Hello,

We build crop-spraying equipment and sell it through about thirty farm dealers. Their customers have small, steep or wet fields where a tractor can't go. For them we want a folding six-rotor spraying drone that carries 16 litres (16 kg) of liquid. We expect to build 200 a year.

One person takes it out in a pick-up. Folded, it must fit in 1,150 x 1,100 x 600 mm, and it must unfold without tools. In flight it has to work from a clear circle 3 m across. Ready to fly but with an empty tank, it may weigh 25 kg at most.

Our dealers already stock the packs, and each machine takes two: 12 cells, 44.4 V, 11 Ah, 90 x 200 x 62 mm, 2.65 kg. On these it must hover for 9 minutes with a full tank. If one pack drops out, the other must bring the machine down safely. Packs are changed at every refill, so that has to be quick.

It should spray at least 2 litres a minute at 3 bar through ordinary 110 degree flat-fan tips, so that a tank is empty before the packs are. It works in dust and spray mist, is hosed down every evening, and lands firmly on mown headlands with liquid still aboard.

Dealers do the repairs. They should be able to change an arm or a propeller blade with ordinary hand keys.

Parts and labour should stay below 3,500 euros without packs. We are a metalworking shop: we can't lay up composites, and there is money for two small steel moulds at most.

Please send us a proposal.

Regards,
Product manager

# The design

**What the brief loads onto the frame**

1. **Mass and thrust.** I budget 24 kg dry with packs: about 23.2 for the parts, and the rest for leads and hoses. A full tank makes it 40 kg, so each rotor lifts 40 x 9.81 / 6 = 65.4 N in hover. I estimate hover at 2,790 rpm and limit the motor to 3,840. Thrust goes with the square of speed, so full throttle gives 65.4 x (3,840 / 2,790)² = 124 N. That sizes the arms. For a firm landing I take twice the full weight, 196 N a leg.

2. **Energy.** Two packs hold 2 x 11 x 44.4 = 977 Wh. Hover should take about 5.0 kW. With a fifth of the charge left, that is 977 x 0.8 / 5,000 = 0.156 h, or 9.4 minutes.

**Keeping the trim as the tank empties**

3. **Tank under the centre, packs on top of it.** The liquid is two fifths of the take-off mass, so it hangs between the skids under the rotors' centre. Packs behind the tank would be easy to reach. But even stacked on edge, their middle would lie about 203 mm aft (172 to the tank's wall plus half of 62), and 5.3 kg there is 11 N m for the tail rotors to hold all day. Packs above the canopy would have to come off before any repair under it. So they lie in an 83 mm bay between tank and deck. They slide in from astern over a ramp, drop 4 mm once they are past it, and are held by one strap.

4. **Tank on the skids' crossbars.** Four clips carry it in moulded pockets. Tank, liquid, packs and pump come to about 23.5 kg, or 58 N a clip. In hover the 18 x 1.5 mm crossbar then sees 58 x 116 mm = 6.7 N m, which is 23 MPa; a landing at twice the weight doubles that. The outlet and flowmeter hang only about 46 mm above the ground, so a 30 x 15 x 1.5 mm tube crosses under them from skid to skid as a guard. Under 785 N, twice the full weight, it bends 7 of the 11 mm up to them. Two screws release it, as the outlet comes out downwards with its strainer.

**Folding 2.4 m into a pick-up**

5. **Arms fold sideways through 120 degrees.** The rotors stand 800 mm from the centre with 762 mm discs, which leaves 38 mm between neighbours and sweeps 2,362 mm. The fold is at 447 mm. Folded upwards, the pods would reach 400 + 353 + 46 = 799 mm, over the height limit. Folded downwards, they would hang 400 - 353 - 46 = 1 mm above the ground. Sideways, the height stays at the antenna's 530 mm. The blades lie back along the arm; at 340 mm from pivot to tip they end short of the fold.

6. **A threaded sleeve locks each fold.** Thrust bends the arm across the hinge pin: 124 N x 353 mm = 44 N m. With a side latch, the 20 mm pin would take this as a couple of more than 2 kN. Instead, an M40 x 1.5 sleeve draws the two fittings face to face and bridges both, so the pin only guides. It has seven turns and no loose parts. An O-ring under its skirt stops it creeping. It is hard-anodised against galling on the 7075 fittings.

7. **Aluminium arms, not carbon.** A 35 x 1.5 mm carbon tube would save about 0.7 kg over six arms. The cost aim and the shop's trade decide for 6061-T6. At the outer clamp's face the moment is 124 x 677 mm = 84 N m. With Z = 1,268 mm³ that is 66 MPa, against a yield of about 240. In hover the motor rises about 4 mm. The plates are 6061 for the same reason.

**Rotors that a metal shop can build**

8. **Direct drive.** Hover takes 5,000 / 6 = 833 W a motor. At 90% efficiency and 2,790 rpm that is 2.6 N m. An 81 x 20 mm outrunner would give only 2.5 steady. At 25 mm it gives 2.5 x 25 / 20 = 3.1 steady and 6.2 peak, for 0.8 kg more over six motors, so a reducer would only add mass and wear. I buy stator, magnet ring and bearings, and machine carrier, bell and shaft, which keeps money in the shop's own work. Two 6901 bearings sit 26.5 mm apart between centres. The bell doubles as a radial fan.

9. **Moulded folding blades.** Twelve a machine is 2,400 a year in two hands, so the two affordable moulds go here. PA6-GF30 suits them. The root is 9.2 mm thick and runs into the aerofoil without a step. Each blade pulls about 1.8 kN at full speed (estimated). A steel bush let into hub and strap takes that, not the screw.

**Keeping spray out and current in**

10. **Electronics.** Each speed controller sits in its pod's base behind a gasket and sheds heat through the deck. Hover draws 5,000 / 44.4 = 113 A, or 56 A through each 90 A plug. Each pack has its own plug and its own pads on the distribution board. Each motor branch has an 80 A fuse there, as a short in an arm lies ahead of the controller's own cut-off. The controllers' limit of 60 A is three quarters of that, so flying doesn't blow it. A guarded hand switch stops the rotors over its own radio link: its receiver's latching relay cuts all throttle signals at the board until it is reset, and a controller without signal stops its motor. Loss of that link alone leaves the relay as it is, or a loaded machine would fall.

11. **Leads and hoses.** Leads run inside the arms and cross the fold through 20 mm bores, with their slack in the inner tube. Hoses stay outside the arms and the electronics' bay, with a loop at the fold, to keep leaks away from the boards.

12. **Spraying.** A rod under each side pod puts the tips in the downwash, in two pairs 1.6 m apart, with no boom to fold. Four 015 tips pass about 0.6 l/min each at 3 bar: 2.4 l/min, and 16 litres in under 7 minutes. The pump gives 5 l/min.

**How 200 a year are made**

- Tank: rotationally moulded HDPE, 3.5 mm thick. Sixteen blind inserts are heat-set in bosses, so no screw pierces the wall.
- Canopy: vacuum-formed ABS with 3 degrees of draft.
- Plates, hub straps, pump bracket, battery tray: laser-cut; the tray is also bent, and the straps' bush seats are milled.
- Clamps, leg sockets, pod housings, hubs: milled 6061.
- Hinge fittings, sleeves, carriers, bells, shafts: turned, some then milled.
- Skids: tube bent in one plane; crossbars and guard lugs welded on, then solution-treated and aged to T6.
- Guard bar: rectangular tube, sawn and milled.
- Pack ramp, socket holders, strap loops: nylon powder printing, since no mould would pay.
- Bought: stators, magnet rings, bearings, pump, flowmeter, nozzles, plugs, fuses, stop switch, flight electronics, screws.

**Assembly and service**

1. Fit necks, inserts, clips, pump, tray and ramp to the tank.
2. Weld and heat-treat the skids, add the leg sockets, and clamp the skids to the tank.
3. Build the deck with its clamps and boards, and screw it to the leg sockets.
4. Build the arms with their pods, slide them into the clamps, and plug them in.
5. Fit spray rods, hoses and guard bar, then upper plate, antenna, canopy, propellers and packs.

To change an arm, take off the canopy (four screws), pull the plugs, slacken two pinch screws, remove the key screw and slide the arm out. On a spray arm the hose is freed first, and on the right one the antenna's cable too. A blade comes out after three screws in its strap.

**Check against the brief**

- 16 litres: met by calculation; the model's tank has room for about 17 below the filler neck. Confirm by filling.
- Folded size: met, about 1,000 x 950 x 530 mm against 1,150 x 1,100 x 600.
- Unfolding without tools: met; sleeves and blades are turned by hand.
- 3 m circle: met, 2,362 mm.
- 25 kg dry: 24 by budget, which doesn't settle it. Leads and hoses are estimated, and the 150 A plugs will take a little of the last kilogram; add these up, then weigh the first one.
- 9 minutes: 9.4 by calculation, which leaves little in hand; to be tested.
- Landing on one pack: not met. With a full tank its plug would carry 113 A against 90 rated, so the pilot must land at once. Each pack needs a 150 A plug and socket, with a larger holder and canopy opening; check their room between the rear arms, then test.
- Quick pack change: one strap and two plugs, if every spare pack keeps its own adapter lead; to be timed.
- 2 l/min at 3 bar: met by the tips' rating, 2.4. The tank is empty after 6.7 minutes, before the packs at 9.4.
- Dust and hosing down: to be tested. Water can come in at the canopy's arm notches, so the boards need a sealing coat, and the motors sealed bearings; the model has neither.
- Firm landing: to be tested. Each leg's lean rests on pinch friction and one M4 screw. At twice the full weight the screw alone would have to hold 196 N x 167 mm = 33 N m, or 1.8 kN at each wall of the leg; in A2-70 it bears about 2.3 kN in shear. That counts on all four legs landing together. One skid touching first doubles it to 3.5 kN, too much for the screw: work out what the pinch holds, or put a second screw through each leg. The test must cover this landing, and show that the 3 mm lower plate stays flat over the leg sockets.
- Repairs with hand keys: met, with 2.5, 3 and 4 mm hex keys.
- Two steel moulds: met in number, one for each hand of blade, but not in money. The tank's rotational mould and the canopy's forming tool come on top and are not costed. Can you pay for these too?
- 3,500 euros: not costed; it needs quotes for the bought parts and your shop's hours.

Weak spots that have to go: the fuses must be able to break the short-circuit current of two full packs, which has yet to be measured. The blades' strength rests on calculation until they are spun; no machine flies before that is done, behind a shield, with blades soaked in water, which weakens nylon, and at 4,700 rpm, where they pull 1.5 times as hard as at 3,840. That takes a stronger test motor, for 2.6 x (4,700 / 2,790)² = 7.4 N m.

**Open points**

The model that follows still has the 90 A plugs. Release waits for:

- 150 A plugs, with their holder and canopy opening
- blade test
- the packs' short-circuit current, for the fuses
- tank filling test, mass and cost
- the legs' hold in their sockets, coated boards and sealed bearings
- hover, one-pack, landing and hosing tests
- your answer on the tank's and canopy's tools

design.py (build123d, millimetres) builds the pieces and their assembly, and ends with product, the parts list, where each made piece names the folder of its shop programs. Its other words: bodies: what moves as one, the first standing still; joins: how the copies of a body hold; joints: a tree, each at 0 in the pose drawn; stops: copies that meet at the end of a range; couples: gears, screws, belts and cables; cables: drawn only; order: each copy with the way it comes from, and how far; show: about six seconds of the product at work; carries: the load of its use; yearly: how many are made in a year; spec: the ratings, loads, sizes and flows of such a product; drives: what moves each axis; tools: tool points with their payload; balances: it walks, flies, swims or balances. Part 1 of 4:

FILE: design.py
"""Six-rotor folding crop sprayer with a 16 litre tank. x runs along the spray arms, y points forward."""

import math
from functools import cache

from build123d import *


# Airframe
ARMS, ARM_Z, FOLD_R, ROTOR_R = 6, 400, 447, 800
ARM_ANGLES = [360 / ARMS * k for k in range(ARMS)]
PROP_ANGLES = [78, 138, 22, 83, 145, 24]
SPRAY_ARMS = [0, 3]
TUBE_D, TUBE_WALL, TUBE_ROOT = 35, 1.5, 68
TUBE_PLAY, TUBE_KEY_HOLE = 0.1, 4.1  # an M4 screw stands in a hole at each end of an arm and sets its roll
PITCH = {3: 0.5, 4: 0.7, 5: 0.8, 8: 1.25}
CLEAR = {3: 3.4, 4: 4.5, 5: 5.5}
LEAD_IN = 0.5

# Centre body
LOWER_T, UPPER_T, PLATE_INSET = 3, 2, 4
CLAMP_AT, CLAMP_T, CLAMP_W, CLAMP_DOWN, CLAMP_UP, CLAMP_SCREW, CLAMP_SLIT = (74, 118), 10, 54, 26, 22, 22.5, 2.5
CLAMP_TAP, STOP_LIP = 10, 1
DECK_Z = ARM_Z - CLAMP_DOWN
UPPER_R, UPPER_LOBE, UPPER_WAIST, UPPER_OPENING = 124, 30, 112, 62
CABLE_X, CABLE_Y, CABLE_HOLE_D, GROMMET_BORE = 98, 42, 14, 10
CABLE_HOLES = [(CABLE_X, CABLE_Y), (CABLE_X, -CABLE_Y)]
BRACKET_W, BRACKET_L, BRACKET_H, BRACKET_NOSE, BRACKET_FOOT, BRACKET_SCREW, BRACKET_BOLT = 10, 20, 14, 8, 5, 9, 15
HOLDER_W, HOLDER_T, HOLDER_H, HOLDER_SCREW, HOLDER_BACK, HOLDER_WALL, HOLDER_PLAY = 35, 9, 14, 14, 14.5, 2, 0.2
XT90_W, XT90_H, XT90_X, PLUG_GRIP = 21, 11, 30, 0.04
XT90_EARS, XT90_EAR_T, XT90_EAR_HOLES, XT90_EAR_BACK = 36, 3, 29, 6.5  # the flange of a panel-mounting XT90
PLUG_NOTCH = (XT90_W + 3, XT90_H + 2, 3.5)  # width, height over the deck, corner radius

# Canopy: the right half of its rim (x, y, corner radius), and its roof in rows
RIM_Z, CANOPY_WALL, CANOPY_DRAFT, EAVE_R = 364, 2, 3, 7
TAIL_Y, NOSE_Y, SIDE_X, SIDE_SCREW_Y = -165, 182, 131, 40
CANOPY_RIM = [(7, TAIL_Y, 14), (56, -146, 90), (98, -113, 120), (142, -70, 14), (SIDE_X, -46, 20), (SIDE_X, 84, 20), (141, 108, 14), (98, 153, 120), (46, NOSE_Y, 60)]
# y, height in the middle, height of the middle panel's step, crest x and z, foot x, shoulder z
ROOF = [(-175, 417, 0, 72, 416, 106, 414), (-145, 430, 0, 73, 428, 106, 425), (-115, 441, 0, 74, 438, 105, 431), (-80, 453, 0, 75, 448, 104, 434),
        (-40, 463, 0, 75, 458, 103, 435), (5, 471, 0, 74, 464, 103, 435), (50, 475, 2, 73, 467, 104, 435), (95, 469, 4, 72, 461, 106, 434),
        (130, 458, 4, 72, 450, 108, 432), (162, 443, 2, 72, 437, 108, 428), (192, 424, 0, 72, 421, 108, 416)]
PANEL_X, NOTCH_D, NOTCH_DROP = 30, 52, 3

# Fold, from the plane where its fittings butt
PIN_Y, PIN_D, PIN_L, KNUCKLE_R, KNUCKLE_ROUND, FOLD_ANGLE, VALLEY_R = 13.5, 5, 20, 5, 4, 120, 4.2
PIN_GRIP, TONGUE_T, TONGUE_PLAY, FORK_DEPTH, POCKET_Y, POCKET_R = 0.04, 12, 0.2, 7.5, 1, 4.2
PILOT_D, SPIGOT_D, FITTING_BORE, NOSE_BORE, NOSE_OFFSET, NOSE_L = 38, 31.8, 25, 20, -1, 7  # an XT60 plug passes the nose's bore
LOCK_D, LOCK_PITCH, LOCK_START, LOCK_END, RELIEF_D, RELIEF_W = 40, 1.5, -21.5, -11, 37.7, 2.5
LOCK_COAT = 0.06  # the sleeve's thread is hard-anodised, so it can't gall on the fork's, and is cut larger by what the coat takes
# The sleeve's skirt squeezes an O-ring by a fifth for the last four of its seven turns, so it can't creep loose
LAND_D, SKIRT_BORE, GROOVE_X, GROOVE_D, GROOVE_W = 41, 41.2, -26, 38.8, 2
COLLAR_D, COLLAR_FACE, COLLAR_BACK, FORK_END, FORK_SCREW = 42, -33.5, -38, -65, -57
FLANGE_L, TONGUE_END, TONGUE_SCREW, SUNK = 10, 47, 39, 0.15
SLEEVE_D, SLEEVE_MOUTH, SLEEVE_END, SLEEVE_CONE, SLEEVE_LIP, SLEEVE_TRAVEL = 47, -33, 13, 25, 35.8, 52.5
FLUTES, FLUTE_R, FLUTE_DEPTH = 12, 5, 0.8

# Leads in the arm: their heights from its axis in the root's bung, in the fold and in the pod's grommet
LEAD_D, SIGNAL_D, BUNG_T, RUBBER_GRIP, BUNG_LEAD_Z, BUNG_SIGNAL_Z, FOLD_LEAD_Z, POD_SIGNAL_Z = 4, 2.5, 3, 0.08, 11, -2.5, 1, -7
BUNDLE_D, BUNDLE_Y, BUNDLE_ENDS, BUNG_SLIT, MAIN_LEAD_D = 10, -3, (-60, 40), 0.3, 6
SLACK_START, SLACK_STEP, SLACK_SWING, SLACK_WAVES = 130, 32, 8, 4

# Pod, from the point where the motor's axis meets the tube's
POD_R, POD_DEPTH, NECK_END, NECK_R, NECK_ROOT, TUBE_END = 46, 22, -94, 21.5, -53, -54
EAR_X, EAR_Y, EAR_W, EAR_T, EAR_ROOT = (-87, -77), 23.5, 27.5, 9, -71
POD_CHAMFER, POD_BEVEL, NECK_BLEND, CAP_BLEND, SPOT_D, CAP_HOLE = 1.5, 1, 5.5, 5, 6.5, 3
CAP_R, CAP_GAP, CAP_FLANGE, CAP_END, CAP_WINDOWS, WINDOW_L, WINDOW_W = 20.5, 1, 3.5, -47, (-80, -64), 22, 7
LAMP_X, LAMP_STEM = -47.5, 4
POD_KEY_X, POD_KEY_SEAT, KEY_SPOT_D = sum(CAP_WINDOWS) / 2, -21, 8
# Inside the pod
POD_DECK, ROOM_R, LUG_R, COVER_R, COVER_T, GASKET_T, GASKET_SET = 6, 39, 3.5, 43.3, 3, 1, 0.8
WAY_D, WAY_Z, WAY_END, DECK_BORE, SHAFT_ROOM, GROMMET_D, GROMMET_T = 13, -9.5, -38, 21, 4.7, 15, 3
COVER_PLAY, COVER_TAP, ESC_TAP, CARRIER_SINK, CARRIER_TAP = 0.2, 8, 4.5, 9.2, 9
WELL_R, WELL_WALL, WELL_DROP, SPRAY_BOSS_R, SPRAY_BOSS_TOP, SPRAY_TAP = 34.5, 1.5, 3, 18, 6.5, 6  # the cover's well takes the capacitors
ESC_GAP, ESC_BOSS, ESC_BOSS_R, ESC_LEAD_HOLE, BOARD_T = 1, 2, 3, 3, 1.6
ESC_HOLES, THERMAL_PAD = [(15, 25.5), (15, -25.5), (-26.5, 13)], (13, 40, 2.5)  # the pad is squeezed by a fifth
PHASES, PHASE_D, PHASE_HOLE, PHASE_PAD_HOLE, BRIDGE_X = [(31, y) for y in (-14, 0, 14)], 3.6, 6, 3.8, 21
ESC_LEADS = {"plus": (-28, -4.5), "minus": (-28, 4.5), "signal": (-20, 0), "lamp": (-33.5, 11)}
CARRIER_D, CARRIER_FOOT_D, CARRIER_H, CARRIER_PILOT_D, CARRIER_PILOT, CARRIER_PCD, CARRIER_VENT_D, CARRIER_INLET_D = 50, 54, 32, 30, 1.5, 39, 8, 5
SHAFT_D, BEARING_D, BEARING_W, BEARING_TOP = 12, 24, 6, 31  # 6901 bearings
STATOR_D, STATOR_Z, STATOR_H, SLOTS, POLES, COIL_END = 81, 7, 25, 36, 40, 3
# Bell and propeller
BELL_R, BELL_TOP, BELL_FLAT, BELL_EDGE, BELL_SEAM, BELL_UNDER, RING_T, RING_Z = 44.5, 42, 31, 39.5, 36, 33, 1.5, 2.5
# The bell is a radial fan: air comes in under the magnet ring, rises between the coils and through the carrier, and leaves by the slots in the rim
FAN_SLOTS, FAN_SLOT_W, FAN_TOP = 18, 10, 38
BELL_POCKET, FAN_EYE, VANE_Z = (19.5, 41), 33, 35.5
HUB_PCD, HUB_PILOT, HUB_PILOT_H, PILOT_PLAY = 31, 14, 3, 0.03  # four M3 round a 14 mm pilot, as on 30 inch folding propellers
PIVOT_X, ROOT_R, ROOT_T, ROOT_END, BUSH_D, BUSH_BORE, WASHER_T = 41, 11, 9.2, 18, 8, 5.2, 0.5
HUB_BASE, HUB_PAD, HUB_BEAM, RIB_L, RIB_W, RIB_R, RIB_TAP, STRAP_T, STRAP_SLOT = 6, 12, 15, 56, 12, 2, 8, 4, (18.5, 19, 5)
# An O-ring under each lower washer, squeezed by a fifth, gives the blade its friction
DRAG_R, DRAG_CORD, DRAG_GROOVE_W, DRAG_GROOVE_DEPTH, DRAG_GAP = 7, 2.5, 3, 1.7, 0.3
HUB_SEAT, STRAP_SEAT, BUSH_PLAY = 3, 2, 0.03  # the bush is let into hub and strap, so the blade's pull bypasses the screw
HUB_H = HUB_PAD + DRAG_GAP + ROOT_T + 2 * WASHER_T
BLADE_Z, BLADE_SWING = HUB_H - WASHER_T - ROOT_T / 2, 108
# From the pivot: span, y and z of the leading edge, chord, pitch angle, thickness. The blade rises from its root, so its own pull balances the thrust's bending
BLADE = [(6, 10, 0, 20, 0, 8), (16, 10.5, 0.3, 21.5, 2, 8), (31, 12, 3, 31, 12, 7), (51, 15, 7, 47, 18, 5.4), (75, 17, 8.5, 56, 18, 4.5), (120, 18, 8.5, 56, 15, 4.3),
         (180, 18, 8.5, 51, 13, 4), (240, 15, 9, 42, 11, 3.5), (295, 11, 10, 31, 9, 2.8), (328, 8, 11, 23, 8, 2.2), (340, 4, 11, 15, 8, 1.8)]
TRAILING_T, CAMBER = 0.9, 0.035
ROOT_DRAFT, SHANK_END, SHANK_RISE, SHANK_W, SHANK_T, SHANK_TWIST = 2, 44, 2, 20, 3, 15  # the root tapers on and ends inside the aerofoil, so the neck has no step
# Four grooves core root and neck from below. They lie along the span, so no rib is cut across, and run out in the underside
CORE_PITCH, CORE_W, CORE_Z, CORE_R, CORE_DRAFT, CORE_START, CORE_WRAP = 5.8, 1.4, 1.2, 0.5, 0.75, 6.5, 80
CORE_FLOOR = [(ROOT_END, CORE_Z, 0), (31, 1.6, 11), (48, 2.6, 17), (64, 1, 18)]  # span, height and twist

# Skids
LEG_D, LEG_WALL, LEG_BEND_R = 20, 1.5, 40
SKID_X, SKID_Y, LEG_TOP_X, LEG_TOP_Y, LEG_TOP_Z = 277, 258, 110, 128, 352
BAR_D, BAR_WALL, BAR_Z = 18, 1.5, 184
BAR_VENT_D = 3  # under each end of the crossbar, a hole in the leg lets its air out as it is welded shut
SOCKET_Y, SOCKET_L, SOCKET_W, SOCKET_BELOW, SOCKET_PLAY, SOCKET_TAP, LEG_HOLE = 68, 26, 32, 19, 0.1, 8.5, 4.1
SOCKET_SLIT, SOCKET_SINK, SOCKET_PINCH = 3, 2, [(y, -14.5) for y in (-8, 8)]
SOCKET_SCREWS = [(-12, -9), (-12, 9), (12, 0)]
SOCKET_H = DECK_Z - LOWER_T - LEG_TOP_Z
LEG_RISE = math.hypot(SKID_X - LEG_TOP_X, LEG_TOP_Z - LEG_D / 2)
LEG_LEAN = math.degrees(math.asin((SKID_X - LEG_TOP_X) / LEG_RISE))
LEG_RAKE = math.degrees(math.atan((SKID_Y - LEG_TOP_Y) / LEG_RISE))
BAR_RISE = (BAR_Z - LEG_D / 2) / math.cos(math.radians(LEG_LEAN))
BAR_X = SKID_X - BAR_RISE * math.sin(math.radians(LEG_LEAN))
BAR_HALF = SKID_Y - BAR_RISE * math.tan(math.radians(LEG_RAKE))
CLIP_Y, CLIP_W, CLIP_EAR, CLIP_SCREW, CLIP_GAP, CLIP_FLANGE = 76, 16, 19, 15, 1, 4
# The guard bar under the outlet lies on a lug at each runner; its ends, its screws and the lugs are measured inboard from the runner's axis
GUARD_Y, GUARD_W, GUARD_H, GUARD_WALL, GUARD_END, GUARD_SCREW, GUARD_LUG, GUARD_LUG_W = -31, 30, 15, 1.5, 11, 20, (6, 30), 20

# Tank
TANK_WALL, TANK_ROUND, TANK_X, TANK_REAR, TANK_FRONT, TANK_TOP, SUMP_Z = 3.5, 14, 170, -172, 190, 288, 84
SHOULDER = ((TANK_X, 220), (126, TANK_TOP))
# Slanted faces, each through two points, clockwise round the tank: seen from behind, from the right, and from above
TANK_SLOPES = {"XZ": [SHOULDER[::-1], ((TANK_X, 150), (34, SUMP_Z))],
               "YZ": [((TANK_REAR, 246), (-140, TANK_TOP)), ((141, TANK_TOP), (TANK_FRONT, 240)), ((TANK_FRONT, 156), (34, SUMP_Z)), ((-34, SUMP_Z), (TANK_REAR, 130))],
               "XY": [((116, TANK_FRONT), (TANK_X, 140)), ((TANK_X, -126), (126, TANK_REAR))]}
TANK_PANEL, TANK_PANEL_Z, TANK_PANEL_DEPTH = (104, 44), 185, 4
SNOUT_W, SNOUT_END, SNOUT_TOP, SNOUT_CHIN, SNOUT_ROOT, SNOUT_BLEND = 108, 344, 280, 252, (150, 160), 6
FILLER_Y, FILLER_D, FILLER_PITCH, FILLER_TOP = 288, 76, 2, 304
FILLER_HOLE, FILLER_BORE, FILLER_FLANGE, FILLER_RELIEF = 66, 60, (80, 3), (73, 3)
BEAD_D, BEAD_W, BEAD_H = 68, 0.8, 0.8  # a narrow bead seals with a hand's torque
LID_D, LID_H, LID_T, LID_FLUTES, LID_FLUTE_DEPTH, LID_RELIEF, LID_GASKET, LID_GASKET_SET = 88, 24, 4, 16, 1.5, 0.3, 2, 1.7
VENT_D, VENT_L, VENT_HOLE = 8, 12, 8.2
OUTLET_D, DRAIN_D, DRAIN_PITCH, DRAIN_BORE, DRAIN_FLANGE, DRAIN_L, ELBOW_Z = 26, 32, 2, 20, 3, 14, -27
# The tank's weight lies on the clips' noses, in four moulded pockets, and its threads lie in blind bosses, so nothing pierces the wall
# The inserts are heat-set in the bosses after moulding
INSERT_D, INSERT_L, INSERT_TAP, INSERT_ROUND, INSERT_ROOM = {4: 9, 5: 12}, 12, 10, 2, 1
SEAT_W, SEAT_H, SEAT_DEPTH, SEAT_ROUND, SEAT_LIP, SEAT_DRAFT, CLIP_NOSE = 26, 22, 8, 4, 3, 2, 8
LOOP_Z, LOOP_SCREW, LOOP_R, LOOP_H, LOOP_BAR = 277, 26, 5, 5, 5
PUMP_PLATE, PUMP_PLATE_T, PUMP_PLATE_Z, PUMP_PLATE_SCREW = (72, 80), 6, 180, (29, 33)
PUMP_FOOT, PUMP_OUT, PUMP_PORT_Z, PUMP_PORT_X = (29, 20), 28, 8, 44
# Packs and their tray
PACK, PACK_GAP, PACK_PAD, PACK_PLAY, BAND_W, BAND_T = (90, 200, 62), 2, 2, 0.5, 50, 2
TRAY_L, TRAY_T, TRAY_BEND, TRAY_SCREW, TRAY_RELIEF = 230, 1.5, 1.5, (78, 108), 3
LIP_H, FRONT_LIP_W, SIDE_LIP_W, LIP_SLOT, LIP_SLOT_TOP = 21, 120, 70, (BAND_W + 4, 4), 15
RAMP_H, RAMP_L, RAMP_TOE, RAMP_SINK = 7.5, 18, 0.8, (8.2, 2.6)

# Spray rods and antenna
ROD_D, ROD_WALL, ROD_TOP, ROD_END = 16, 1, -46, -185
SPRAY_FLANGE_D, SPRAY_FLANGE_T, SPRAY_PCD, SPRAY_SOCKET_D, SPRAY_SOCKET_L = 36, 3, 29, 22, 51
FORK_Z, FORK_SPLAY, FORK_L, INLET_X, INLET_TOP = -52, 38, 34, -15, 16
MAST_X, MAST_D, MAST_L, MAST_SEAT, MAST_HOLE = 152, 6, 78, 9, 6.1
FOOT_W, FOOT_R, FOOT_LUG, FOOT_TOP, FOOT_BOTTOM, FOOT_SCREW = 10, 21.5, 6, 30, -30, -26
DISH_D, DISH_H, PUCK_D, PUCK_H = 42, 10, 52, 12
# Each hose climbs a front leg and runs on outside its arm, in clips low on the forward side, with a slack loop at the fold
HOSE_D, FEED_D, HOSE_ROLL, HOSE_LOOP, HOSE_CLIPS_AT = 6, 10, 45, 40, (220, 350, 550, 660)
SADDLE_W, SADDLE_L, SADDLE_T, SADDLE_MOUTH = 14, 14, 1.2, 4.8
TIE_W, TIE_T, LEG_TIE_Z, REAR_TIE_Z = 4.8, 1.2, 280, 235

# Electronics
PDB_R, PDB_LIFT, PDB_SCREW, PDB_LEAD_HOLE, XT60_R, XT60_PIN, SIGNAL_R = 63, 3, 60, 4.5, 46, 3.6, 56
PDB_SCREWS = [(PDB_SCREW * math.cos(math.radians(a)), PDB_SCREW * math.sin(math.radians(a))) for a in (30, 150, 210, 330)]
PDB_PADS = {"plus": [(s * 15, -54.5) for s in (1, -1)], "minus": [(s * 4.5, -61) for s in (1, -1)]}  # the right pack's, then the left one's
PDB_LEADS = {"pump": (43, -30), "monitor": (43, 210), "module": (59, 90), "controller": (46, 90), "stop": (59, 75)}  # radius and angle
PDB_FUSES, FUSE = [(33, 0), (50.5, 30), (50.5, 150), (33, 180), (50.5, 210), (50.5, 330)], (7, 12, 5)  # one for each arm
PDB_Z = DECK_Z + PDB_LIFT
CONTROLLER, CONTROLLER_PAD, MODULE, MODULE_Y, RECEIVER, RECEIVER_Y = (44, 66, 18), 3, (46, 32, 14), 106, (48, 24, 12), 142
STOP_RECEIVER, STOP_AT = (20, 28, 14), (37, 142)

LOW, HIGH = (Align.CENTER, Align.CENTER, Align.MIN), (Align.CENTER, Align.CENTER, Align.MAX)
CUT = Mode.SUBTRACT
BOTH = (1, -1)


def outline(corners, plane=Plane.XY):
    """A sketch through corners (u, v), or (u, v, radius) where they are round."""
    with BuildSketch(plane) as sketch:
        Polygon(*[c[:2] for c in corners], align=None)
        for u, v, radius in (c for c in corners if len(c) > 2):
            fillet(sketch.vertices().sort_by_distance((u, v, 0))[0], radius)
    return sketch.sketch


def mirrored(half):
    """The corners of a right half, and then those of the left."""
    return [*half, *[(-c[0], *c[1:]) for c in reversed(half) if c[0]]]


def polar(radius, angle):
    return radius * math.cos(math.radians(angle)), radius * math.sin(math.radians(angle))


def square(pcd):
    return [polar(pcd / 2, a) for a in (45, 135, 225, 315)]


def corners(x, y):
    return [(x, y), (-x, y), (-x, -y), (x, -y)]


def facing(at, way):
    """The place at a point whose z axis points that way."""
    return Plane(origin=at, z_dir=way).location


def point(d):
    """Length of the point of a 118 degree drill."""
    return d / 2 / math.tan(math.radians(59))


@cache
def drilled(d, depth):
    with BuildPart() as hole:
        revolve(outline([(0, 0), (d / 2, 0), (d / 2, -depth), (0, -depth - point(d))], Plane.XZ), Axis.Z)
    return hole.part


@cache
def tapped(d, depth):
    """A blind thread, drilled three pitches deeper."""
    core, deep = d - PITCH[d], depth + 3 * PITCH[d]
    with BuildPart() as hole:
        revolve(outline([(0, 0), (d / 2, 0), (d / 2, -depth), (core / 2, -depth), (core / 2, -deep), (0, -deep - point(core))], Plane.XZ), Axis.Z)
    return hole.part


# ---------------------------------------------------------------- canopy

def rim(inset=0):
    with BuildSketch() as sketch:
        add(outline(mirrored(CANOPY_RIM)))
        if inset:
            offset(amount=-inset)
    return sketch.sketch


def roof_line(y, top, step, crest_x, crest_z, foot_x, shoulder_z):
    """The roof across the body: middle panel, crest, flank and shoulder."""
    crown, drop, flank = top - step - crest_z, crest_z - shoulder_z, foot_x - crest_x
    half = [(0, top), (PANEL_X - 14, top - 0.05 * crown), (PANEL_X - 4, top - 0.1 * crown - 0.15 * step), (PANEL_X + 6, top - 0.2 * crown - 0.9 * step),
            (crest_x - 26, crest_z + 0.55 * crown), (crest_x - 12, crest_z + 0.27 * crown), (crest_x, crest_z - 0.03 * drop), (crest_x + 0.3 * flank, crest_z - 0.3 * drop),
            (crest_x + 0.65 * flank, crest_z - 0.73 * drop), (foot_x, shoulder_z + 0.05 * drop), (foot_x + 14, shoulder_z), (foot_x + 28, shoulder_z - 0.5), (foot_x + 44, shoulder_z - 1)]
    return [Vector(x, y, z) for x, z in mirrored(half[::-1])]


def roof_section(k, inset):
    """Under the k-th row, lowered so that it lies the inset under the roof's slope."""
    behind, row, ahead = (roof_line(*ROOF[min(max(i, 0), len(ROOF) - 1)]) for i in (k - 1, k, k + 1))
    normals = [(right - left).cross(front - back).normalized() for left, right, back, front in zip([row[0], *row], [*row[1:], row[-1]], behind, ahead)]
    line = [(p.X, p.Z - inset / abs(normal.Z)) for p, normal in zip(row, normals)]
    with BuildSketch(Plane.XZ.offset(-ROOF[k][0])) as sketch:
        with BuildLine():
            add(Edge.make_spline([Vector(p) for p in line], parameters=list(range(len(line)))))
            Polyline(line[-1], (line[-1][0], RIM_Z - 30), (line[0][0], RIM_Z - 30), line[0])
        make_face()
    return sketch.sketch


@cache
def canopy_form(inset=0, below=0):
    """The canopy as one solid; with inset, the room under it."""
    lean = math.tan(math.radians(CANOPY_DRAFT))
    with BuildPart() as form:
        loft([Pos(0, 0, RIM_Z + h) * rim(inset + h * lean) for h in (-below, 120)], ruled=True)
        loft([roof_section(k, inset) for k in range(len(ROOF))], mode=Mode.INTERSECT)
        fillet(form.faces().sort_by(Axis.Z)[-1].edges(), EAVE_R - inset)
    return form.part


def wall_place(x, y, angle):
    """On the deck under the canopy's inner face; x points out through the wall."""
    return Pos(x, y, DECK_Z) * Rot(0, 0, angle) * Pos(-CANOPY_WALL - (DECK_Z - RIM_Z) * math.tan(math.radians(CANOPY_DRAFT)), 0, 0)


(X0, Y0, _), (X1, Y1, _) = CANOPY_RIM[:2]
XT90_TURN = math.degrees(math.atan2(Y1 - Y0, X1 - X0))
XT90_PLACES = [wall_place(s * XT90_X, Y0 + (XT90_X - X0) * (Y1 - Y0) / (X1 - X0), s * XT90_TURN - 90) for s in BOTH]
BRACKET_PLACES = [wall_place(0, TAIL_Y, -90), wall_place(SIDE_X, SIDE_SCREW_Y, 0), wall_place(0, NOSE_Y, 90), wall_place(-SIDE_X, SIDE_SCREW_Y, 180)]
BRACKET_FACE = Rot(0, -CANOPY_DRAFT, 0) * Pos(0, 0, BRACKET_SCREW) * Rot(0, 90, 0)
ARM_PLACES = [Rot(0, 0, a) * Pos(0, 0, ARM_Z) for a in ARM_ANGLES]


def make_canopy():
    with BuildPart() as canopy:
        add(canopy_form())
        add(canopy_form(CANOPY_WALL, 10), mode=CUT)
        for place in ARM_PLACES:
            with BuildSketch(Plane(place * Plane.YZ.offset(CLAMP_AT[1] - 10).location)):
                with Locations((0, -NOTCH_D / 2 - NOTCH_DROP)):
                    SlotCenterToCenter(NOTCH_D, NOTCH_D, rotation=90)
            extrude(amount=100, mode=CUT)
        for place in XT90_PLACES:
            with BuildSketch(Plane(place * Plane.YZ.offset(-10).location)):
                RectangleRounded(PLUG_NOTCH[0], 2 * PLUG_NOTCH[1], PLUG_NOTCH[2])
            extrude(amount=20, mode=CUT)
        with Locations(*[place * BRACKET_FACE for place in BRACKET_PLACES]):
            Cylinder(CLEAR[4] / 2, 8, mode=CUT)
    return canopy.part


# ---------------------------------------------------------------- tank

def trimming_planes():
    """The tank's slanted faces as (point, outward direction)."""
    lift = {"XZ": lambda u, v, s: Vector(s * u, 0, v), "YZ": lambda u, v, s: Vector(0, u, v), "XY": lambda u, v, s: Vector(s * u, v, 0)}
    return [(lift[view](*a, s), lift[view](a[1] - b[1], b[0] - a[0], s).normalized()) for view, faces in TANK_SLOPES.items() for a, b in faces for s in (BOTH if view != "YZ" else (1,))]


def faceted(low, high, planes, inset):
    """A box trimmed by planes, with all edges round."""
    size = Vector(high) - Vector(low) - Vector(2, 2, 2) * TANK_ROUND
    with BuildPart() as block:
        with Locations((Vector(low) + Vector(high)) / 2):
            Box(*size)
        for at, out in planes:
            split(bisect_by=Plane(origin=at - out * TANK_ROUND, z_dir=out), keep=Keep.BOTTOM)
        offset(amount=TANK_ROUND - inset, kind=Kind.ARC)
    return block.part


@cache
def tank_form(inset=0):
    """The tank as one solid; with inset, the room in it."""
    half, (root_y, root_z) = SNOUT_W / 2, SNOUT_ROOT
    snout = [(Vector(0, SNOUT_END, SNOUT_CHIN), Vector(0, SNOUT_CHIN - root_z, root_y - SNOUT_END).normalized()),
             *[(Vector(s * half, SNOUT_END - 26, 0), Vector(s, 1, 0).normalized()) for s in BOTH]]
    with BuildPart() as form:
        add(faceted((-TANK_X, TANK_REAR, SUMP_Z), (TANK_X, TANK_FRONT, TANK_TOP), trimming_planes(), inset))
        add(faceted((-half, root_y - 50, root_z), (half, SNOUT_END, SNOUT_TOP), snout, inset))
        fillet(form.edges(Select.NEW), SNOUT_BLEND + inset)
        grow = inset * math.tan(math.radians(22.5))
        for s in BOTH:
            loft([outline([(y * (TANK_PANEL[0] / 2 + grow - d), TANK_PANEL_Z + z * (TANK_PANEL[1] / 2 + grow - d), 10 + grow - d) for y, z in corners(1, 1)], Plane.YZ.offset(s * (TANK_X - inset - d)))
                  for d in (-1, TANK_PANEL_DEPTH)], ruled=True, mode=CUT)
    return form.part


(SX0, SZ0), (SX1, SZ1) = SHOULDER
LOOP_PLACES = [Rot(0, 0, a) * Pos(SX0 + (SX1 - SX0) * (LOOP_Z - SZ0) / (SZ1 - SZ0), 0, LOOP_Z) * Rot(0, math.degrees(math.atan2(SZ1 - SZ0, SX0 - SX1)), 0) for a in (0, 180)]
PUMP_WALL = Pos(0, TANK_REAR, PUMP_PLATE_Z) * Rot(90, 0, 0)
CLIP_PLACES = [Rot(0, 0, a) * Pos(BAR_X, s * CLIP_Y, BAR_Z) for a in (0, 180) for s in BOTH]
SEAT_FLOORS = [place * Pos(TANK_X - SEAT_DEPTH - BAR_X, 0, 0) * Rot(0, 90, 0) for place in CLIP_PLACES]
INSERTS = {4: [*[Pos(x, y, TANK_TOP) for x, y in corners(*TRAY_SCREW)], *[PUMP_WALL * Pos(x, y) for x, y in corners(*PUMP_PLATE_SCREW)],
               *[place * Pos(0, s * LOOP_SCREW) for place in LOOP_PLACES for s in BOTH]],
           5: SEAT_FLOORS}


def clip_seat(grow):
    """The pocket for a clip's nose, from its floor outward; x points down. With grow, the wall round it."""
    with BuildPart() as seat:
        with BuildSketch(Plane.XY.offset(-grow)):
            with Locations((SEAT_H / 2 - CLIP_NOSE, 0)):
                RectangleRounded(SEAT_H + 2 * grow, SEAT_W + 2 * grow, SEAT_ROUND + grow)
        extrude(amount=SEAT_DEPTH + grow + 1, taper=-SEAT_DRAFT)
        if grow:
            fillet(seat.faces().sort_by(Axis.Z)[0].edges(), grow)
    return seat.part


def insert_boss(size, grow=0):
    """The blind hole for an insert, with room for the melt under it; with grow, the wall round it."""
    r, depth = INSERT_D[size] / 2 + grow, INSERT_L + INSERT_ROOM + grow
    return turned([(0, 0), (r, 0), (r, -depth, INSERT_ROUND + grow), (0, -depth)])


@cache
def tank_skin(inset=0):
    """The tank's form with its pockets and bosses; with inset, the room in it."""
    with BuildPart() as skin:
        add(tank_form(inset))
        with Locations(*SEAT_FLOORS):
            add(clip_seat(inset), mode=CUT)
        if not inset:
            fillet(skin.edges(Select.NEW), SEAT_LIP)
        for size, places in INSERTS.items():
            with Locations(*places):
                add(insert_boss(size, inset), mode=CUT)
    return skin.part


def make_tank():
    with BuildPart() as tank:
        add(tank_skin())
        add(tank_skin(TANK_WALL), mode=CUT)
        with Locations((0, 0, SUMP_Z)):
            Cylinder(OUTLET_D / 2, 12, mode=CUT)
        with Locations((0, FILLER_Y, SNOUT_TOP)):
            Cylinder(FILLER_HOLE / 2, 12, mode=CUT)
    return tank.part


# ---------------------------------------------------------------- propeller

def aerofoil(row, hand, along):
    """Upper point, lower point of a blade's section, that far along its chord; hand is 1 for anticlockwise."""
    x, y, z, chord, pitch, thick = row
    camber = CAMBER * chord * min(pitch / 8, 1) * 4 * along * (1 - along)
    half = 1.3 * (thick - 0.35 * TRAILING_T) * math.sqrt(along) * (1 - along) + TRAILING_T / 2 * along
    back, down = polar(chord * along, pitch)
    return [Vector(x, hand * (y - back), z - down + camber + s * half) for s in BOTH]


def blade_section(row, hand):
    pairs = [aerofoil(row, hand, (k / 7) ** 2) for k in range(8)]
    skin = [p[0] for p in pairs[::-1]] + [p[1] for p in pairs[1:]]
    return Face(Wire([Edge.make_spline(skin, parameters=list(range(len(skin)))), Edge.make_line(skin[-1], skin[0])]))


def shank_section(x, z, twist, wide, thick):
    """Across the root; its flanks keep their draft as it twists."""
    flat, slope = wide / 2 - thick / 2 * math.tan(math.radians(ROOT_DRAFT)), math.tan(math.radians(twist))
    return outline([(y, z + y * slope + up) for y, up in mirrored([(flat, -thick / 2), (wide / 2, 0), (flat, thick / 2)])], Plane.YZ.offset(x))


CORE_FLANK = [(CORE_W / 2 + ROOT_T * math.tan(math.radians(CORE_DRAFT)), -ROOT_T), (CORE_W / 2, 0, CORE_R)]


def core_section(x, z, twist, y):
    """Across a groove under the root."""
    return Pos(x, y, z + y * math.tan(math.radians(twist))) * outline(mirrored(CORE_FLANK), Plane.YZ)


@cache
def blade_cores(hand):
    """The eye stays a full ring that backs the lower washer: the inner grooves start beyond it with round ends, and the outer ones pass round it up to the gate."""
    round_end = turned([(0, -ROOT_T), *CORE_FLANK, (0, 0)])
    with BuildPart() as cores:
        for s in BOTH:
            inner, outer = s * CORE_PITCH / 2, s * 3 * CORE_PITCH / 2
            for y, start in ((inner, CORE_START), (outer, 0)):
                loft([core_section(x, z, hand * twist, y) for x, z, twist in [(start, CORE_Z, 0), *CORE_FLOOR]], ruled=True)
            with Locations((CORE_START, inner, CORE_Z)):
                add(round_end)
            revolve(core_section(0, CORE_Z, 0, outer), Axis((0, 0, 0), (0, 0, s)), CORE_WRAP)
    return cores.part


@cache
def blade_form(hand):
    """The blade before it is cored."""
    root = [shank_section(x, 0, 0, 2 * ROOT_R, ROOT_T) for x in (0, ROOT_END)]
    with BuildPart() as form:
        with BuildSketch():
            Circle(ROOT_R)
        extrude(amount=ROOT_T / 2, both=True, taper=ROOT_DRAFT)
        loft([*root, shank_section(SHANK_END, SHANK_RISE, hand * SHANK_TWIST, SHANK_W, SHANK_T)], ruled=True)
        loft([blade_section(row, hand) for row in BLADE])
        Cylinder(BUSH_D / 2 + 0.1, ROOT_T, mode=CUT)
    return form.part


@cache
def blade(hand):
    with BuildPart() as part:
        add(blade_form(hand))
        add(blade_cores(hand), mode=CUT)
    return part.part


def make_blade_ccw():
    return blade(1)


def make_blade_cw():
    return blade(-1)


def hub_base():
    ear = polar(HUB_PCD / 2, 45)[0]
    quarter = [(PIVOT_X - 14, HUB_BEAM / 2, 8), (ear + 3, ear + 4.5, 5)]
    with BuildSketch() as sketch:
        add(outline(mirrored([(PIVOT_X, -HUB_BEAM / 2), (PIVOT_X, HUB_BEAM / 2), *quarter])[1:-1] + [(-x, -y, *r) for x, y, *r in mirrored([(PIVOT_X, HUB_BEAM / 2), *quarter])]))
        with GridLocations(2 * PIVOT_X, 0, 2, 1):
            Circle(ROOT_R)
        fillet(sketch.vertices().filter_by(lambda v: abs(abs(v.Y) - HUB_BEAM / 2) < 0.01 and abs(v.X) > PIVOT_X - ROOT_R + 1), 4.5)
    return sketch.sketch


def hub_beam(boss=0):
    with BuildSketch() as sketch:
        Rectangle(2 * PIVOT_X, HUB_BEAM)
        with GridLocations(2 * PIVOT_X, 0, 2, 1):
            Circle(ROOT_R)
        if boss:
            Circle(boss)
        fillet(sketch.vertices().filter_by(lambda v: abs(abs(v.Y) - HUB_BEAM / 2) < 0.01), 4.5)
    return sketch.sketch


def make_hub():
    with BuildPart() as hub:
        extrude(hub_base(), HUB_BASE)
        extrude(hub_beam(), HUB_PAD)
        with BuildSketch():
            RectangleRounded(RIB_L, RIB_W, RIB_R)
        extrude(amount=HUB_H)
        Cylinder(HUB_PILOT / 2 + PILOT_PLAY, HUB_PILOT_H + 0.5, align=LOW, mode=CUT)
        with Locations(facing((0, 0, 0), (0, 0, -1))):
            add(lead_in(HUB_PILOT + 2 * PILOT_PLAY), mode=CUT)
        with Locations(*square(HUB_PCD)):
            Cylinder(CLEAR[3] / 2, HUB_BASE, align=LOW, mode=CUT)
        with GridLocations(2 * PIVOT_X, 0, 2, 1):
            Cylinder(5 / 2, HUB_PAD, align=LOW, mode=CUT)
            add(ring(4, BUSH_D, HUB_PAD - HUB_SEAT, HUB_PAD), mode=CUT)
            add(ring(2 * DRAG_R - DRAG_GROOVE_W, 2 * DRAG_R + DRAG_GROOVE_W, HUB_PAD - DRAG_GROOVE_DEPTH, HUB_PAD), mode=CUT)
        with Locations((0, 0, HUB_H)):
            add(tapped(4, RIB_TAP), mode=CUT)
    return hub.part


def make_hub_strap():
    with BuildPart() as strap:
        extrude(hub_beam(9), STRAP_T)
        with BuildSketch():
            with GridLocations(2 * STRAP_SLOT[0], 0, 2, 1):
                SlotOverall(*STRAP_SLOT[1:])
            with GridLocations(2 * PIVOT_X, 0, 2, 1):
                Circle(CLEAR[5] / 2)
            Circle(CLEAR[4] / 2)
        extrude(amount=STRAP_T, mode=CUT)
        with GridLocations(2 * PIVOT_X, 0, 2, 1):
            Cylinder(BUSH_D / 2, STRAP_SEAT, align=LOW, mode=CUT)
    return strap.part


def turned(profile, axis=Axis.Z):
    """A round piece from its half section, given as (radius, place along the axis)."""
    with BuildPart() as part:
        revolve(outline(profile, Plane.XZ) if axis == Axis.Z else outline([(c[1], c[0], *c[2:]) for c in profile]), axis)
    return part.part


def lead_in(d):
    """What a chamfer takes from the mouth of a bore."""
    return turned([(0, 0), (d / 2 + LEAD_IN, 0), (d / 2 - LEAD_IN, -2 * LEAD_IN), (0, -2 * LEAD_IN)])


def ring(bore, outside, low, high):
    return turned([(bore / 2, low), (outside / 2, low), (outside / 2, high), (bore / 2, high)])


BUSH_R, BUSH_L = (BUSH_D - BUSH_PLAY) / 2, HUB_SEAT + HUB_H - HUB_PAD + STRAP_SEAT  # the pivot screw clamps strap, bush and hub solid


def make_blade_bush():
    return turned([(BUSH_BORE / 2, 0), (BUSH_R - 0.3, 0), (BUSH_R, 0.3), (BUSH_R, BUSH_L - 0.3), (BUSH_R - 0.3, BUSH_L), (BUSH_BORE / 2, BUSH_L)])


# ---------------------------------------------------------------- motor

BELL_TOP_SIDE = [(BELL_FLAT, BELL_TOP), (BELL_R - 1, BELL_EDGE), (BELL_R, BELL_EDGE - 1), (BELL_R, BELL_SEAM)]
BELL_UNDERSIDE = [(7.7, BEARING_TOP), (7.7, BELL_UNDER), (BELL_R - RING_T - 0.53, BELL_UNDER), (BELL_R - RING_T - 0.03, BELL_UNDER + 0.5), (BELL_R - RING_T - 0.03, BELL_SEAM), (BELL_R, BELL_SEAM)]


def make_bell():
    with BuildPart() as bell:
        add(turned([(SHAFT_D / 2, BEARING_TOP), *BELL_UNDERSIDE, *BELL_TOP_SIDE[-2::-1], (SHAFT_D / 2 + 0.4, BELL_TOP), (SHAFT_D / 2, BELL_TOP - 0.4)]))
        add(ring(2 * BELL_POCKET[0], 2 * BELL_POCKET[1], BELL_UNDER, VANE_Z), mode=CUT)
        add(ring(2 * BELL_POCKET[0], 2 * FAN_EYE, BELL_UNDER, FAN_TOP), mode=CUT)
        with BuildSketch(Plane.XY.offset(FAN_TOP)):
            with PolarLocations(BELL_R, FAN_SLOTS):
                SlotOverall(2 * (BELL_R - FAN_EYE + FAN_SLOT_W), FAN_SLOT_W)
        extrude(amount=BELL_UNDER - FAN_TOP, mode=CUT)
        with Locations(*[(x, y, BELL_UNDER) for x, y in square(HUB_PCD)]):
            Cylinder(3 / 2, BELL_TOP - BELL_UNDER, align=LOW, mode=CUT)
    return bell.part


SHAFT_END, SHAFT_PRESS, SHIM_T = -4.2, 0.04, 0.5
CIRCLIP_D, CIRCLIP_T, CIRCLIP_GROOVE, CIRCLIP_Z = 11.5, 1, 1.1, -CARRIER_PILOT - SHIM_T  # DIN 471 12 x 1
SHAFT = [(SHAFT_D / 2 - 0.3, SHAFT_END), (SHAFT_D / 2, SHAFT_END + 0.3), (SHAFT_D / 2, BEARING_TOP + 0.3), ((SHAFT_D + SHAFT_PRESS) / 2, BEARING_TOP + 0.8),
         ((SHAFT_D + SHAFT_PRESS) / 2, BELL_TOP), (HUB_PILOT / 2, BELL_TOP), (HUB_PILOT / 2, BELL_TOP + HUB_PILOT_H - 0.5), (HUB_PILOT / 2 - 0.5, BELL_TOP + HUB_PILOT_H)]


def make_rotor_shaft():
    with BuildPart() as shaft:
        add(turned([(0, SHAFT_END), *SHAFT, (0, BELL_TOP + HUB_PILOT_H)]))
        add(ring(CIRCLIP_D, HUB_PILOT, CIRCLIP_Z - CIRCLIP_GROOVE, CIRCLIP_Z), mode=CUT)
    return shaft.part


def make_circlip():
    with BuildPart() as clip:
        with BuildSketch():
            with Locations((-0.3, 0)):
                Circle(CIRCLIP_D / 2 + 1.5)
            with Locations(*[(CIRCLIP_D / 2 + 1.5, s * 2.3) for s in BOTH]):
                Circle(1.7)
                Circle(0.85, mode=CUT)
            Circle(CIRCLIP_D / 2, mode=CUT)
            with Locations((CIRCLIP_D / 2, 0)):
                Rectangle(8, 1.4, mode=CUT)
        extrude(amount=-CIRCLIP_T)
    return clip.part


CARRIER_FOOT = [(CARRIER_PILOT_D / 2 - 0.43, -CARRIER_PILOT), (CARRIER_PILOT_D / 2 - 0.03, 0.4 - CARRIER_PILOT), (CARRIER_PILOT_D / 2 - 0.03, 0), (CARRIER_FOOT_D / 2, 0), (CARRIER_FOOT_D / 2, STATOR_Z)]
CARRIER_SEAT = [(CARRIER_D / 2 - 0.53, CARRIER_H), (CARRIER_D / 2 - 0.03, CARRIER_H - 0.5), (CARRIER_D / 2 - 0.03, STATOR_Z), (CARRIER_FOOT_D / 2, STATOR_Z)]
CARRIER_BORE = [(BEARING_D / 2 + 0.4, -CARRIER_PILOT), (BEARING_D / 2, 0.4 - CARRIER_PILOT), (BEARING_D / 2, BEARING_TOP), (DECK_BORE / 2, BEARING_TOP), (DECK_BORE / 2, CARRIER_H)]
CARRIER_VENTS = [polar(CARRIER_PCD / 2, a) for a in (0, 90, 180, 270)]
CARRIER_INLETS = [facing((x, y, STATOR_Z / 2), (x, y, 0)) for x, y in CARRIER_VENTS]
SPACER_D, SPACER_Z, SPACER_L, SPACER_BORE = BEARING_D - 0.1, BEARING_W - CARRIER_PILOT, BEARING_TOP + CARRIER_PILOT - 2 * BEARING_W, 21


def make_stator_carrier():
    with BuildPart() as carrier:
        add(turned([*CARRIER_FOOT, *CARRIER_SEAT[-2::-1], *CARRIER_BORE[::-1]]))
        with Locations(*CARRIER_VENTS):
            Cylinder(CARRIER_VENT_D / 2, CARRIER_H, align=LOW, mode=CUT)
        with Locations(*CARRIER_INLETS):
            Cylinder(CARRIER_INLET_D / 2, CARRIER_FOOT_D / 2, align=LOW, mode=CUT)
        with Locations(*[facing((x, y, 0), (0, 0, -1)) for x, y in square(CARRIER_PCD)]):
            add(tapped(4, CARRIER_TAP), mode=CUT)
    return carrier.part


def make_bearing_spacer():
    return ring(SPACER_BORE, SPACER_D, 0, SPACER_L)


def make_stator_core():
    with BuildPart() as core:
        with BuildSketch():
            Circle(27.5)
            with PolarLocations(33, SLOTS):
                Rectangle(13, 2.4)
            with PolarLocations(STATOR_D / 2 - 0.7, SLOTS):
                Rectangle(1.2, 5.4)
            Circle(CARRIER_D / 2, mode=CUT)
        extrude(amount=STATOR_H)
    return core.part


def make_stator_winding():  # each coil is one solid, and its potting is left out
    with BuildPart() as winding:
        with BuildSketch(Plane.YZ.offset(28)):
            with Locations((0, STATOR_H / 2)):
                SlotOverall(STATOR_H + 2 * COIL_END - 1, 4.7, rotation=90)
                Rectangle(2.4, STATOR_H, mode=CUT)
        coil = extrude(amount=11, mode=Mode.PRIVATE)
        with PolarLocations(0, SLOTS):
            add(coil)
        add(ring(57, 65, -COIL_END, -1.5))
    return winding.part


def make_magnet_ring():
    with BuildPart() as rotor:
        add(ring(2 * (BELL_R - RING_T), 2 * BELL_R, RING_Z, BELL_SEAM))
        with BuildSketch(Plane.XY.offset(STATOR_Z)):
            with PolarLocations(STATOR_D / 2 + 1.7, POLES):
                Rectangle(2.4, 5.4)
        extrude(amount=STATOR_H)
    return rotor.part


def make_bearing_inner():
    return ring(SHAFT_D, 15.8, 0, BEARING_W)


def make_bearing_outer():
    return ring(16.3, BEARING_D, 0, BEARING_W)


# ---------------------------------------------------------------- pod

COVER_Z = -POD_DEPTH + COVER_T + GASKET_SET
COVER_SCREWS = square(2 * ROOM_R)
ESC_SCREWS = [(x, -y) for x, y in ESC_HOLES]  # the board lies parts down
ESC_Z = -POD_DECK - ESC_BOSS
LEAD_Z = ESC_Z - BOARD_T - LEAD_D / 2
CAP_SCREWS = [(x, s * EAR_Y) for x in EAR_X for s in BOTH]


def neck_plan(end, half):
    """The tube clamp from above, with its two ears."""
    side = [(NECK_END, EAR_W, 3), (EAR_ROOT, EAR_W, 5), (EAR_ROOT + 7, half, 7), (end, half)]
    return outline([*side, *[(x, -y, *r) for x, y, *r in side[::-1]]])


def pod_plan():
    with BuildSketch() as sketch:
        add(neck_plan(0, NECK_R))
        Circle(POD_R)
        fillet(sketch.vertices().filter_by(lambda v: abs(math.hypot(v.X, v.Y) - POD_R) < 0.01 and abs(abs(v.Y) - NECK_R) < 0.01), 20)
    return sketch.sketch


def half_round(radius, flange, blend, x):
    """Across the tube at x: a half round that blends into a flange, which ends at that height and runs out past the ears."""
    with BuildSketch(Plane.YZ.offset(x)) as sketch:
        Circle(radius)
        with Locations((0, flange - math.copysign(radius, flange))):
            Rectangle(2 * EAR_W + 8, 2 * radius)
        fillet(sketch.vertices().filter_by(lambda v: abs(abs(v.Y) - abs(flange)) < 0.01 and abs(v.X) < radius), blend)
    return sketch.sketch


def pod_room():
    with BuildSketch() as sketch:
        Circle(ROOM_R)
        with Locations(*COVER_SCREWS):
            Circle(LUG_R, mode=CUT)
        fillet(sketch.vertices().filter_by(lambda v: abs(v.Y) > 1), 4.5)
    return sketch.sketch

def make_pod_housing():
    with BuildPart() as pod:
        extrude(pod_plan(), -POD_DEPTH)
        chamfer(pod.faces().sort_by(Axis.Z)[0].edges(), POD_CHAMFER)
        chamfer(pod.faces().sort_by(Axis.Z)[-1].edges(), POD_BEVEL)
        extrude(outline(corners(40, 40), Plane.YZ.offset(NECK_END)) - half_round(NECK_R, -EAR_T, NECK_BLEND, NECK_END), NECK_ROOT - NECK_END, dir=(1, 0, 0), mode=CUT)
        with Locations(facing((NECK_END, 0, 0), (1, 0, 0))):
            Cylinder(TUBE_D / 2, TUBE_END - NECK_END, align=LOW, mode=CUT)
        with Locations(facing((NECK_END, 0, 0), (-1, 0, 0))):
            add(lead_in(TUBE_D), mode=CUT)
        with Locations(facing((TUBE_END, 0, WAY_Z), (-1, 0, 0))):
            add(drilled(WAY_D, WAY_END - TUBE_END), mode=CUT)
            Cylinder(GROMMET_D / 2, GROMMET_T, align=HIGH, mode=CUT)
        with Locations((0, 0, -POD_DEPTH)):
            Cylinder(COVER_R + COVER_PLAY, COVER_T + GASKET_SET, align=LOW, mode=CUT)
        extrude(Pos(0, 0, COVER_Z) * pod_room(), -POD_DECK - COVER_Z, mode=CUT)
        with Locations(*[(x, y, -POD_DECK) for x, y in ESC_SCREWS]):
            Cylinder(ESC_BOSS_R, ESC_BOSS, align=HIGH)
        with Locations(*[facing((x, y, ESC_Z), (0, 0, -1)) for x, y in ESC_SCREWS]):
            add(tapped(3, ESC_TAP), mode=CUT)
        Cylinder(CARRIER_PILOT_D / 2, CARRIER_PILOT, align=HIGH, mode=CUT)
        Cylinder(DECK_BORE / 2, SHAFT_ROOM, align=HIGH, mode=CUT)
        with Locations(*[facing((x, y, -POD_DECK), (0, 0, -1)) for x, y in square(CARRIER_PCD)]):
            CounterSinkHole(CLEAR[4] / 2, CARRIER_SINK / 2, POD_DECK, 90)
        with Locations(*PHASES):
            Cylinder(PHASE_HOLE / 2, POD_DECK, align=HIGH, mode=CUT)
        with Locations(*[facing((x, y, COVER_Z), (0, 0, -1)) for x, y in COVER_SCREWS]):
            add(tapped(3, COVER_TAP), mode=CUT)
        with Locations(*CAP_SCREWS):
            Cylinder(3 / 2, POD_DEPTH, align=HIGH, mode=CUT)
        with Locations((LAMP_X, 0, -POD_DEPTH)):
            Cylinder(LAMP_STEM / 2, POD_DEPTH + WAY_Z, align=LOW, mode=CUT)
        with Locations((POD_KEY_X, 0, POD_KEY_SEAT)):
            Cylinder(KEY_SPOT_D / 2, POD_DEPTH, align=HIGH, mode=CUT)
            Cylinder(4 / 2, -POD_KEY_SEAT, align=LOW, mode=CUT)
    return pod.part


def make_pod_cap():
    top = CAP_GAP + CAP_FLANGE
    with BuildPart() as cap:
        extrude(Pos(0, 0, CAP_GAP) * neck_plan(CAP_END, NECK_R), CAP_R, dir=(0, 0, 1))
        extrude(half_round(CAP_R, top, CAP_BLEND, NECK_END), CAP_END - NECK_END, dir=(1, 0, 0), mode=Mode.INTERSECT)
        with Locations(facing((NECK_END, 0, 0), (1, 0, 0))):
            Cylinder(TUBE_D / 2, TUBE_END - NECK_END, align=LOW, mode=CUT)
        with BuildSketch():
            with Locations(*[(x, 0) for x in CAP_WINDOWS]):
                SlotOverall(WINDOW_L, WINDOW_W, rotation=90)
            with Locations(*CAP_SCREWS):
                Circle(CLEAR[3] / 2)
            with Locations((POD_KEY_X, 0)):
                Circle(CAP_HOLE / 2)
        extrude(amount=CAP_R, mode=CUT)
        with Locations(*[(x, y, top) for x, y in CAP_SCREWS]):
            Cylinder(SPOT_D / 2, CAP_R, align=LOW, mode=CUT)
    return cap.part


COVER_SKIN = [(WELL_R + WELL_WALL - 0.5, -WELL_DROP), (WELL_R + WELL_WALL, 0.5 - WELL_DROP), (WELL_R + WELL_WALL, 0), (COVER_R, 0), (COVER_R, COVER_T)]
WELL_FLOOR = WELL_WALL - WELL_DROP


def cover(spray):
    with BuildPart() as plate:
        add(turned([(0, -WELL_DROP), *COVER_SKIN, (WELL_R, COVER_T), (WELL_R, WELL_FLOOR), (0, WELL_FLOOR)]))
        with Locations(*COVER_SCREWS):
            Cylinder(CLEAR[3] / 2, COVER_T, align=LOW, mode=CUT)
        if spray:
            with Locations((0, 0, WELL_FLOOR)):
                Cylinder(SPRAY_BOSS_R, SPRAY_BOSS_TOP - WELL_FLOOR, align=LOW)
            with Locations(*[facing((x, y, -WELL_DROP), (0, 0, -1)) for x, y in square(SPRAY_PCD)]):
                add(tapped(3, SPRAY_TAP), mode=CUT)
    return plate.part


def make_pod_cover():
    return cover(False)


def make_spray_cover():
    return cover(True)


def make_pod_gasket():
    with BuildPart() as gasket:
        add(ring(2 * WELL_R + 1, 2 * COVER_R, 0, GASKET_T))
        with Locations(*COVER_SCREWS):
            Cylinder(3.2 / 2, GASKET_T, align=LOW, mode=CUT)
    return gasket.part


def lead_seal(d, thickness, lead_z, signal_z, slit=0):
    """A rubber disc that grips a pod's three leads; x points down when it is fitted. A slit one goes over leads that have their plugs on."""
    with BuildPart() as seal:
        with BuildSketch():
            Circle((d + RUBBER_GRIP) / 2)
            for x, y, hole in (*[(-lead_z, s * XT60_PIN, LEAD_D) for s in BOTH], (-signal_z, 0, SIGNAL_D)):
                with Locations((x, y)):
                    Circle(hole / 2, mode=CUT)
                    if slit:
                        Rectangle(d, slit, align=(Align.MIN if x > 0 else Align.MAX, Align.CENTER), mode=CUT)
        extrude(amount=thickness)
    return seal.part


def make_pod_grommet():
    return lead_seal(GROMMET_D, GROMMET_T, LEAD_Z - WAY_Z, POD_SIGNAL_Z - WAY_Z)


def make_phase_bush():
    r = (PHASE_HOLE + RUBBER_GRIP) / 2
    return turned([(PHASE_D / 2, 1), (r + 0.8, 1), (r + 0.8, 0), (r, 0), (r, ESC_Z + 0.5), (PHASE_D / 2, ESC_Z + 0.5)])


def make_speed_controller():
    with BuildPart() as board:
        extrude(offset(pod_room(), -ESC_GAP, mode=Mode.PRIVATE), BOARD_T, dir=(0, 0, 1))
        with Locations(*ESC_HOLES):
            Cylinder(3.2 / 2, BOARD_T, align=LOW, mode=CUT)
        with Locations(*PHASES):
            Cylinder(PHASE_PAD_HOLE / 2, BOARD_T, align=LOW, mode=CUT)
        with Locations(ESC_LEADS["plus"], ESC_LEADS["minus"]):
            Cylinder(ESC_LEAD_HOLE / 2, BOARD_T, align=LOW, mode=CUT)
    return board.part


def block(length, width, height, radius):
    with BuildPart() as part:
        with BuildSketch():
            RectangleRounded(length, width, radius)
        extrude(amount=height)
    return part.part


def make_thermal_pad():
    return block(*THERMAL_PAD, 2)


def make_status_lamp():
    with BuildPart() as lamp:
        with BuildSketch():
            SlotOverall(28, 8, rotation=90)
        extrude(amount=-11)
        fillet(lamp.faces().sort_by(Axis.Z)[0].edges(), 3)
        Cylinder(LAMP_STEM / 2 - 0.05, 5, align=LOW)
    return lamp.part


# ---------------------------------------------------------------- arm and fold

INNER_L, OUTER_L = FOLD_R + COLLAR_BACK - TUBE_ROOT, ROTOR_R + TUBE_END - FOLD_R - FLANGE_L
SINK_D = 6.72 + 2 * SUNK  # ISO 10642 M3
# From each tube's inner end: the fold fitting's screw, and the hole that sets the roll
INNER_SCREW, INNER_KEY = INNER_L + FORK_SCREW - COLLAR_BACK, facing((CLAMP_AT[0] - TUBE_ROOT, 0, TUBE_D / 2), (0, 0, 1))
OUTER_SCREW, OUTER_KEY = TONGUE_SCREW - FLANGE_L, facing((OUTER_L - TUBE_END + POD_KEY_X, 0, -TUBE_D / 2), (0, 0, -1))


def arm_tube(length, screw, key):
    with BuildPart() as tube:
        add(turned([(TUBE_D / 2 - TUBE_WALL, 0), (TUBE_D / 2, 0), (TUBE_D / 2, length), (TUBE_D / 2 - TUBE_WALL, length)], Axis.X))
        with Locations((screw, 0, TUBE_D / 2)):
            CounterSinkHole(CLEAR[3] / 2, SINK_D / 2, 5, 90)
        with Locations(key):
            Cylinder(TUBE_KEY_HOLE / 2, 2 * TUBE_WALL, align=HIGH, mode=CUT)
    return tube.part


def make_inner_tube():
    return arm_tube(INNER_L, INNER_SCREW, INNER_KEY)


def make_outer_tube():
    return arm_tube(OUTER_L, OUTER_SCREW, OUTER_KEY)


LAND_X, SPIGOT_SINK = LOCK_START - RELIEF_W, SINK_D - (TUBE_D - SPIGOT_D)  # the tube's countersink runs on into the spigot
FORK_NOSE = [(PILOT_D / 2, KNUCKLE_R), (PILOT_D / 2, LOCK_END), (LOCK_D / 2, LOCK_END - 1), (LOCK_D / 2, LAND_X), (LAND_D / 2, LAND_X - 0.5), (LAND_D / 2, COLLAR_FACE),
             (COLLAR_D / 2, COLLAR_FACE), (COLLAR_D / 2, COLLAR_BACK)]
FORK_SPIGOT = [(SPIGOT_D / 2 - 0.8, FORK_END), (SPIGOT_D / 2, FORK_END + 0.8), (SPIGOT_D / 2, COLLAR_BACK), (COLLAR_D / 2, COLLAR_BACK)]
FORK_GROOVES = [(RELIEF_D, LOCK_START, LAND_X), (GROOVE_D, GROOVE_X + GROOVE_W / 2, GROOVE_X - GROOVE_W / 2)]
TONGUE_NOSE = [(PILOT_D / 2, -KNUCKLE_R), (PILOT_D / 2, FLANGE_L)]
TONGUE_SPIGOT = [(SPIGOT_D / 2 - 0.8, TONGUE_END), (SPIGOT_D / 2, TONGUE_END - 0.8), (SPIGOT_D / 2, FLANGE_L), (PILOT_D / 2, FLANGE_L)]


def knuckle(side):
    """Seen along the pin: the knuckle, and the slanted face that stops the fold. side is -1 for the fork, 1 for the tongue."""
    reach, rise = polar(16, 90 - FOLD_ANGLE / 2)
    with BuildSketch() as sketch:
        Polygon((0, PIN_Y), (-side * KNUCKLE_R, PIN_Y), (-side * KNUCKLE_R, -30), (side * 70, -30), (side * 70, PIN_Y + rise), (side * reach, PIN_Y + rise), align=None)
        with Locations((0, PIN_Y)):
            Circle(KNUCKLE_R)
        fillet(sketch.vertices().sort_by_distance((side * reach * KNUCKLE_R / 16, PIN_Y + rise * KNUCKLE_R / 16, 0))[0], VALLEY_R)
    return sketch.sketch
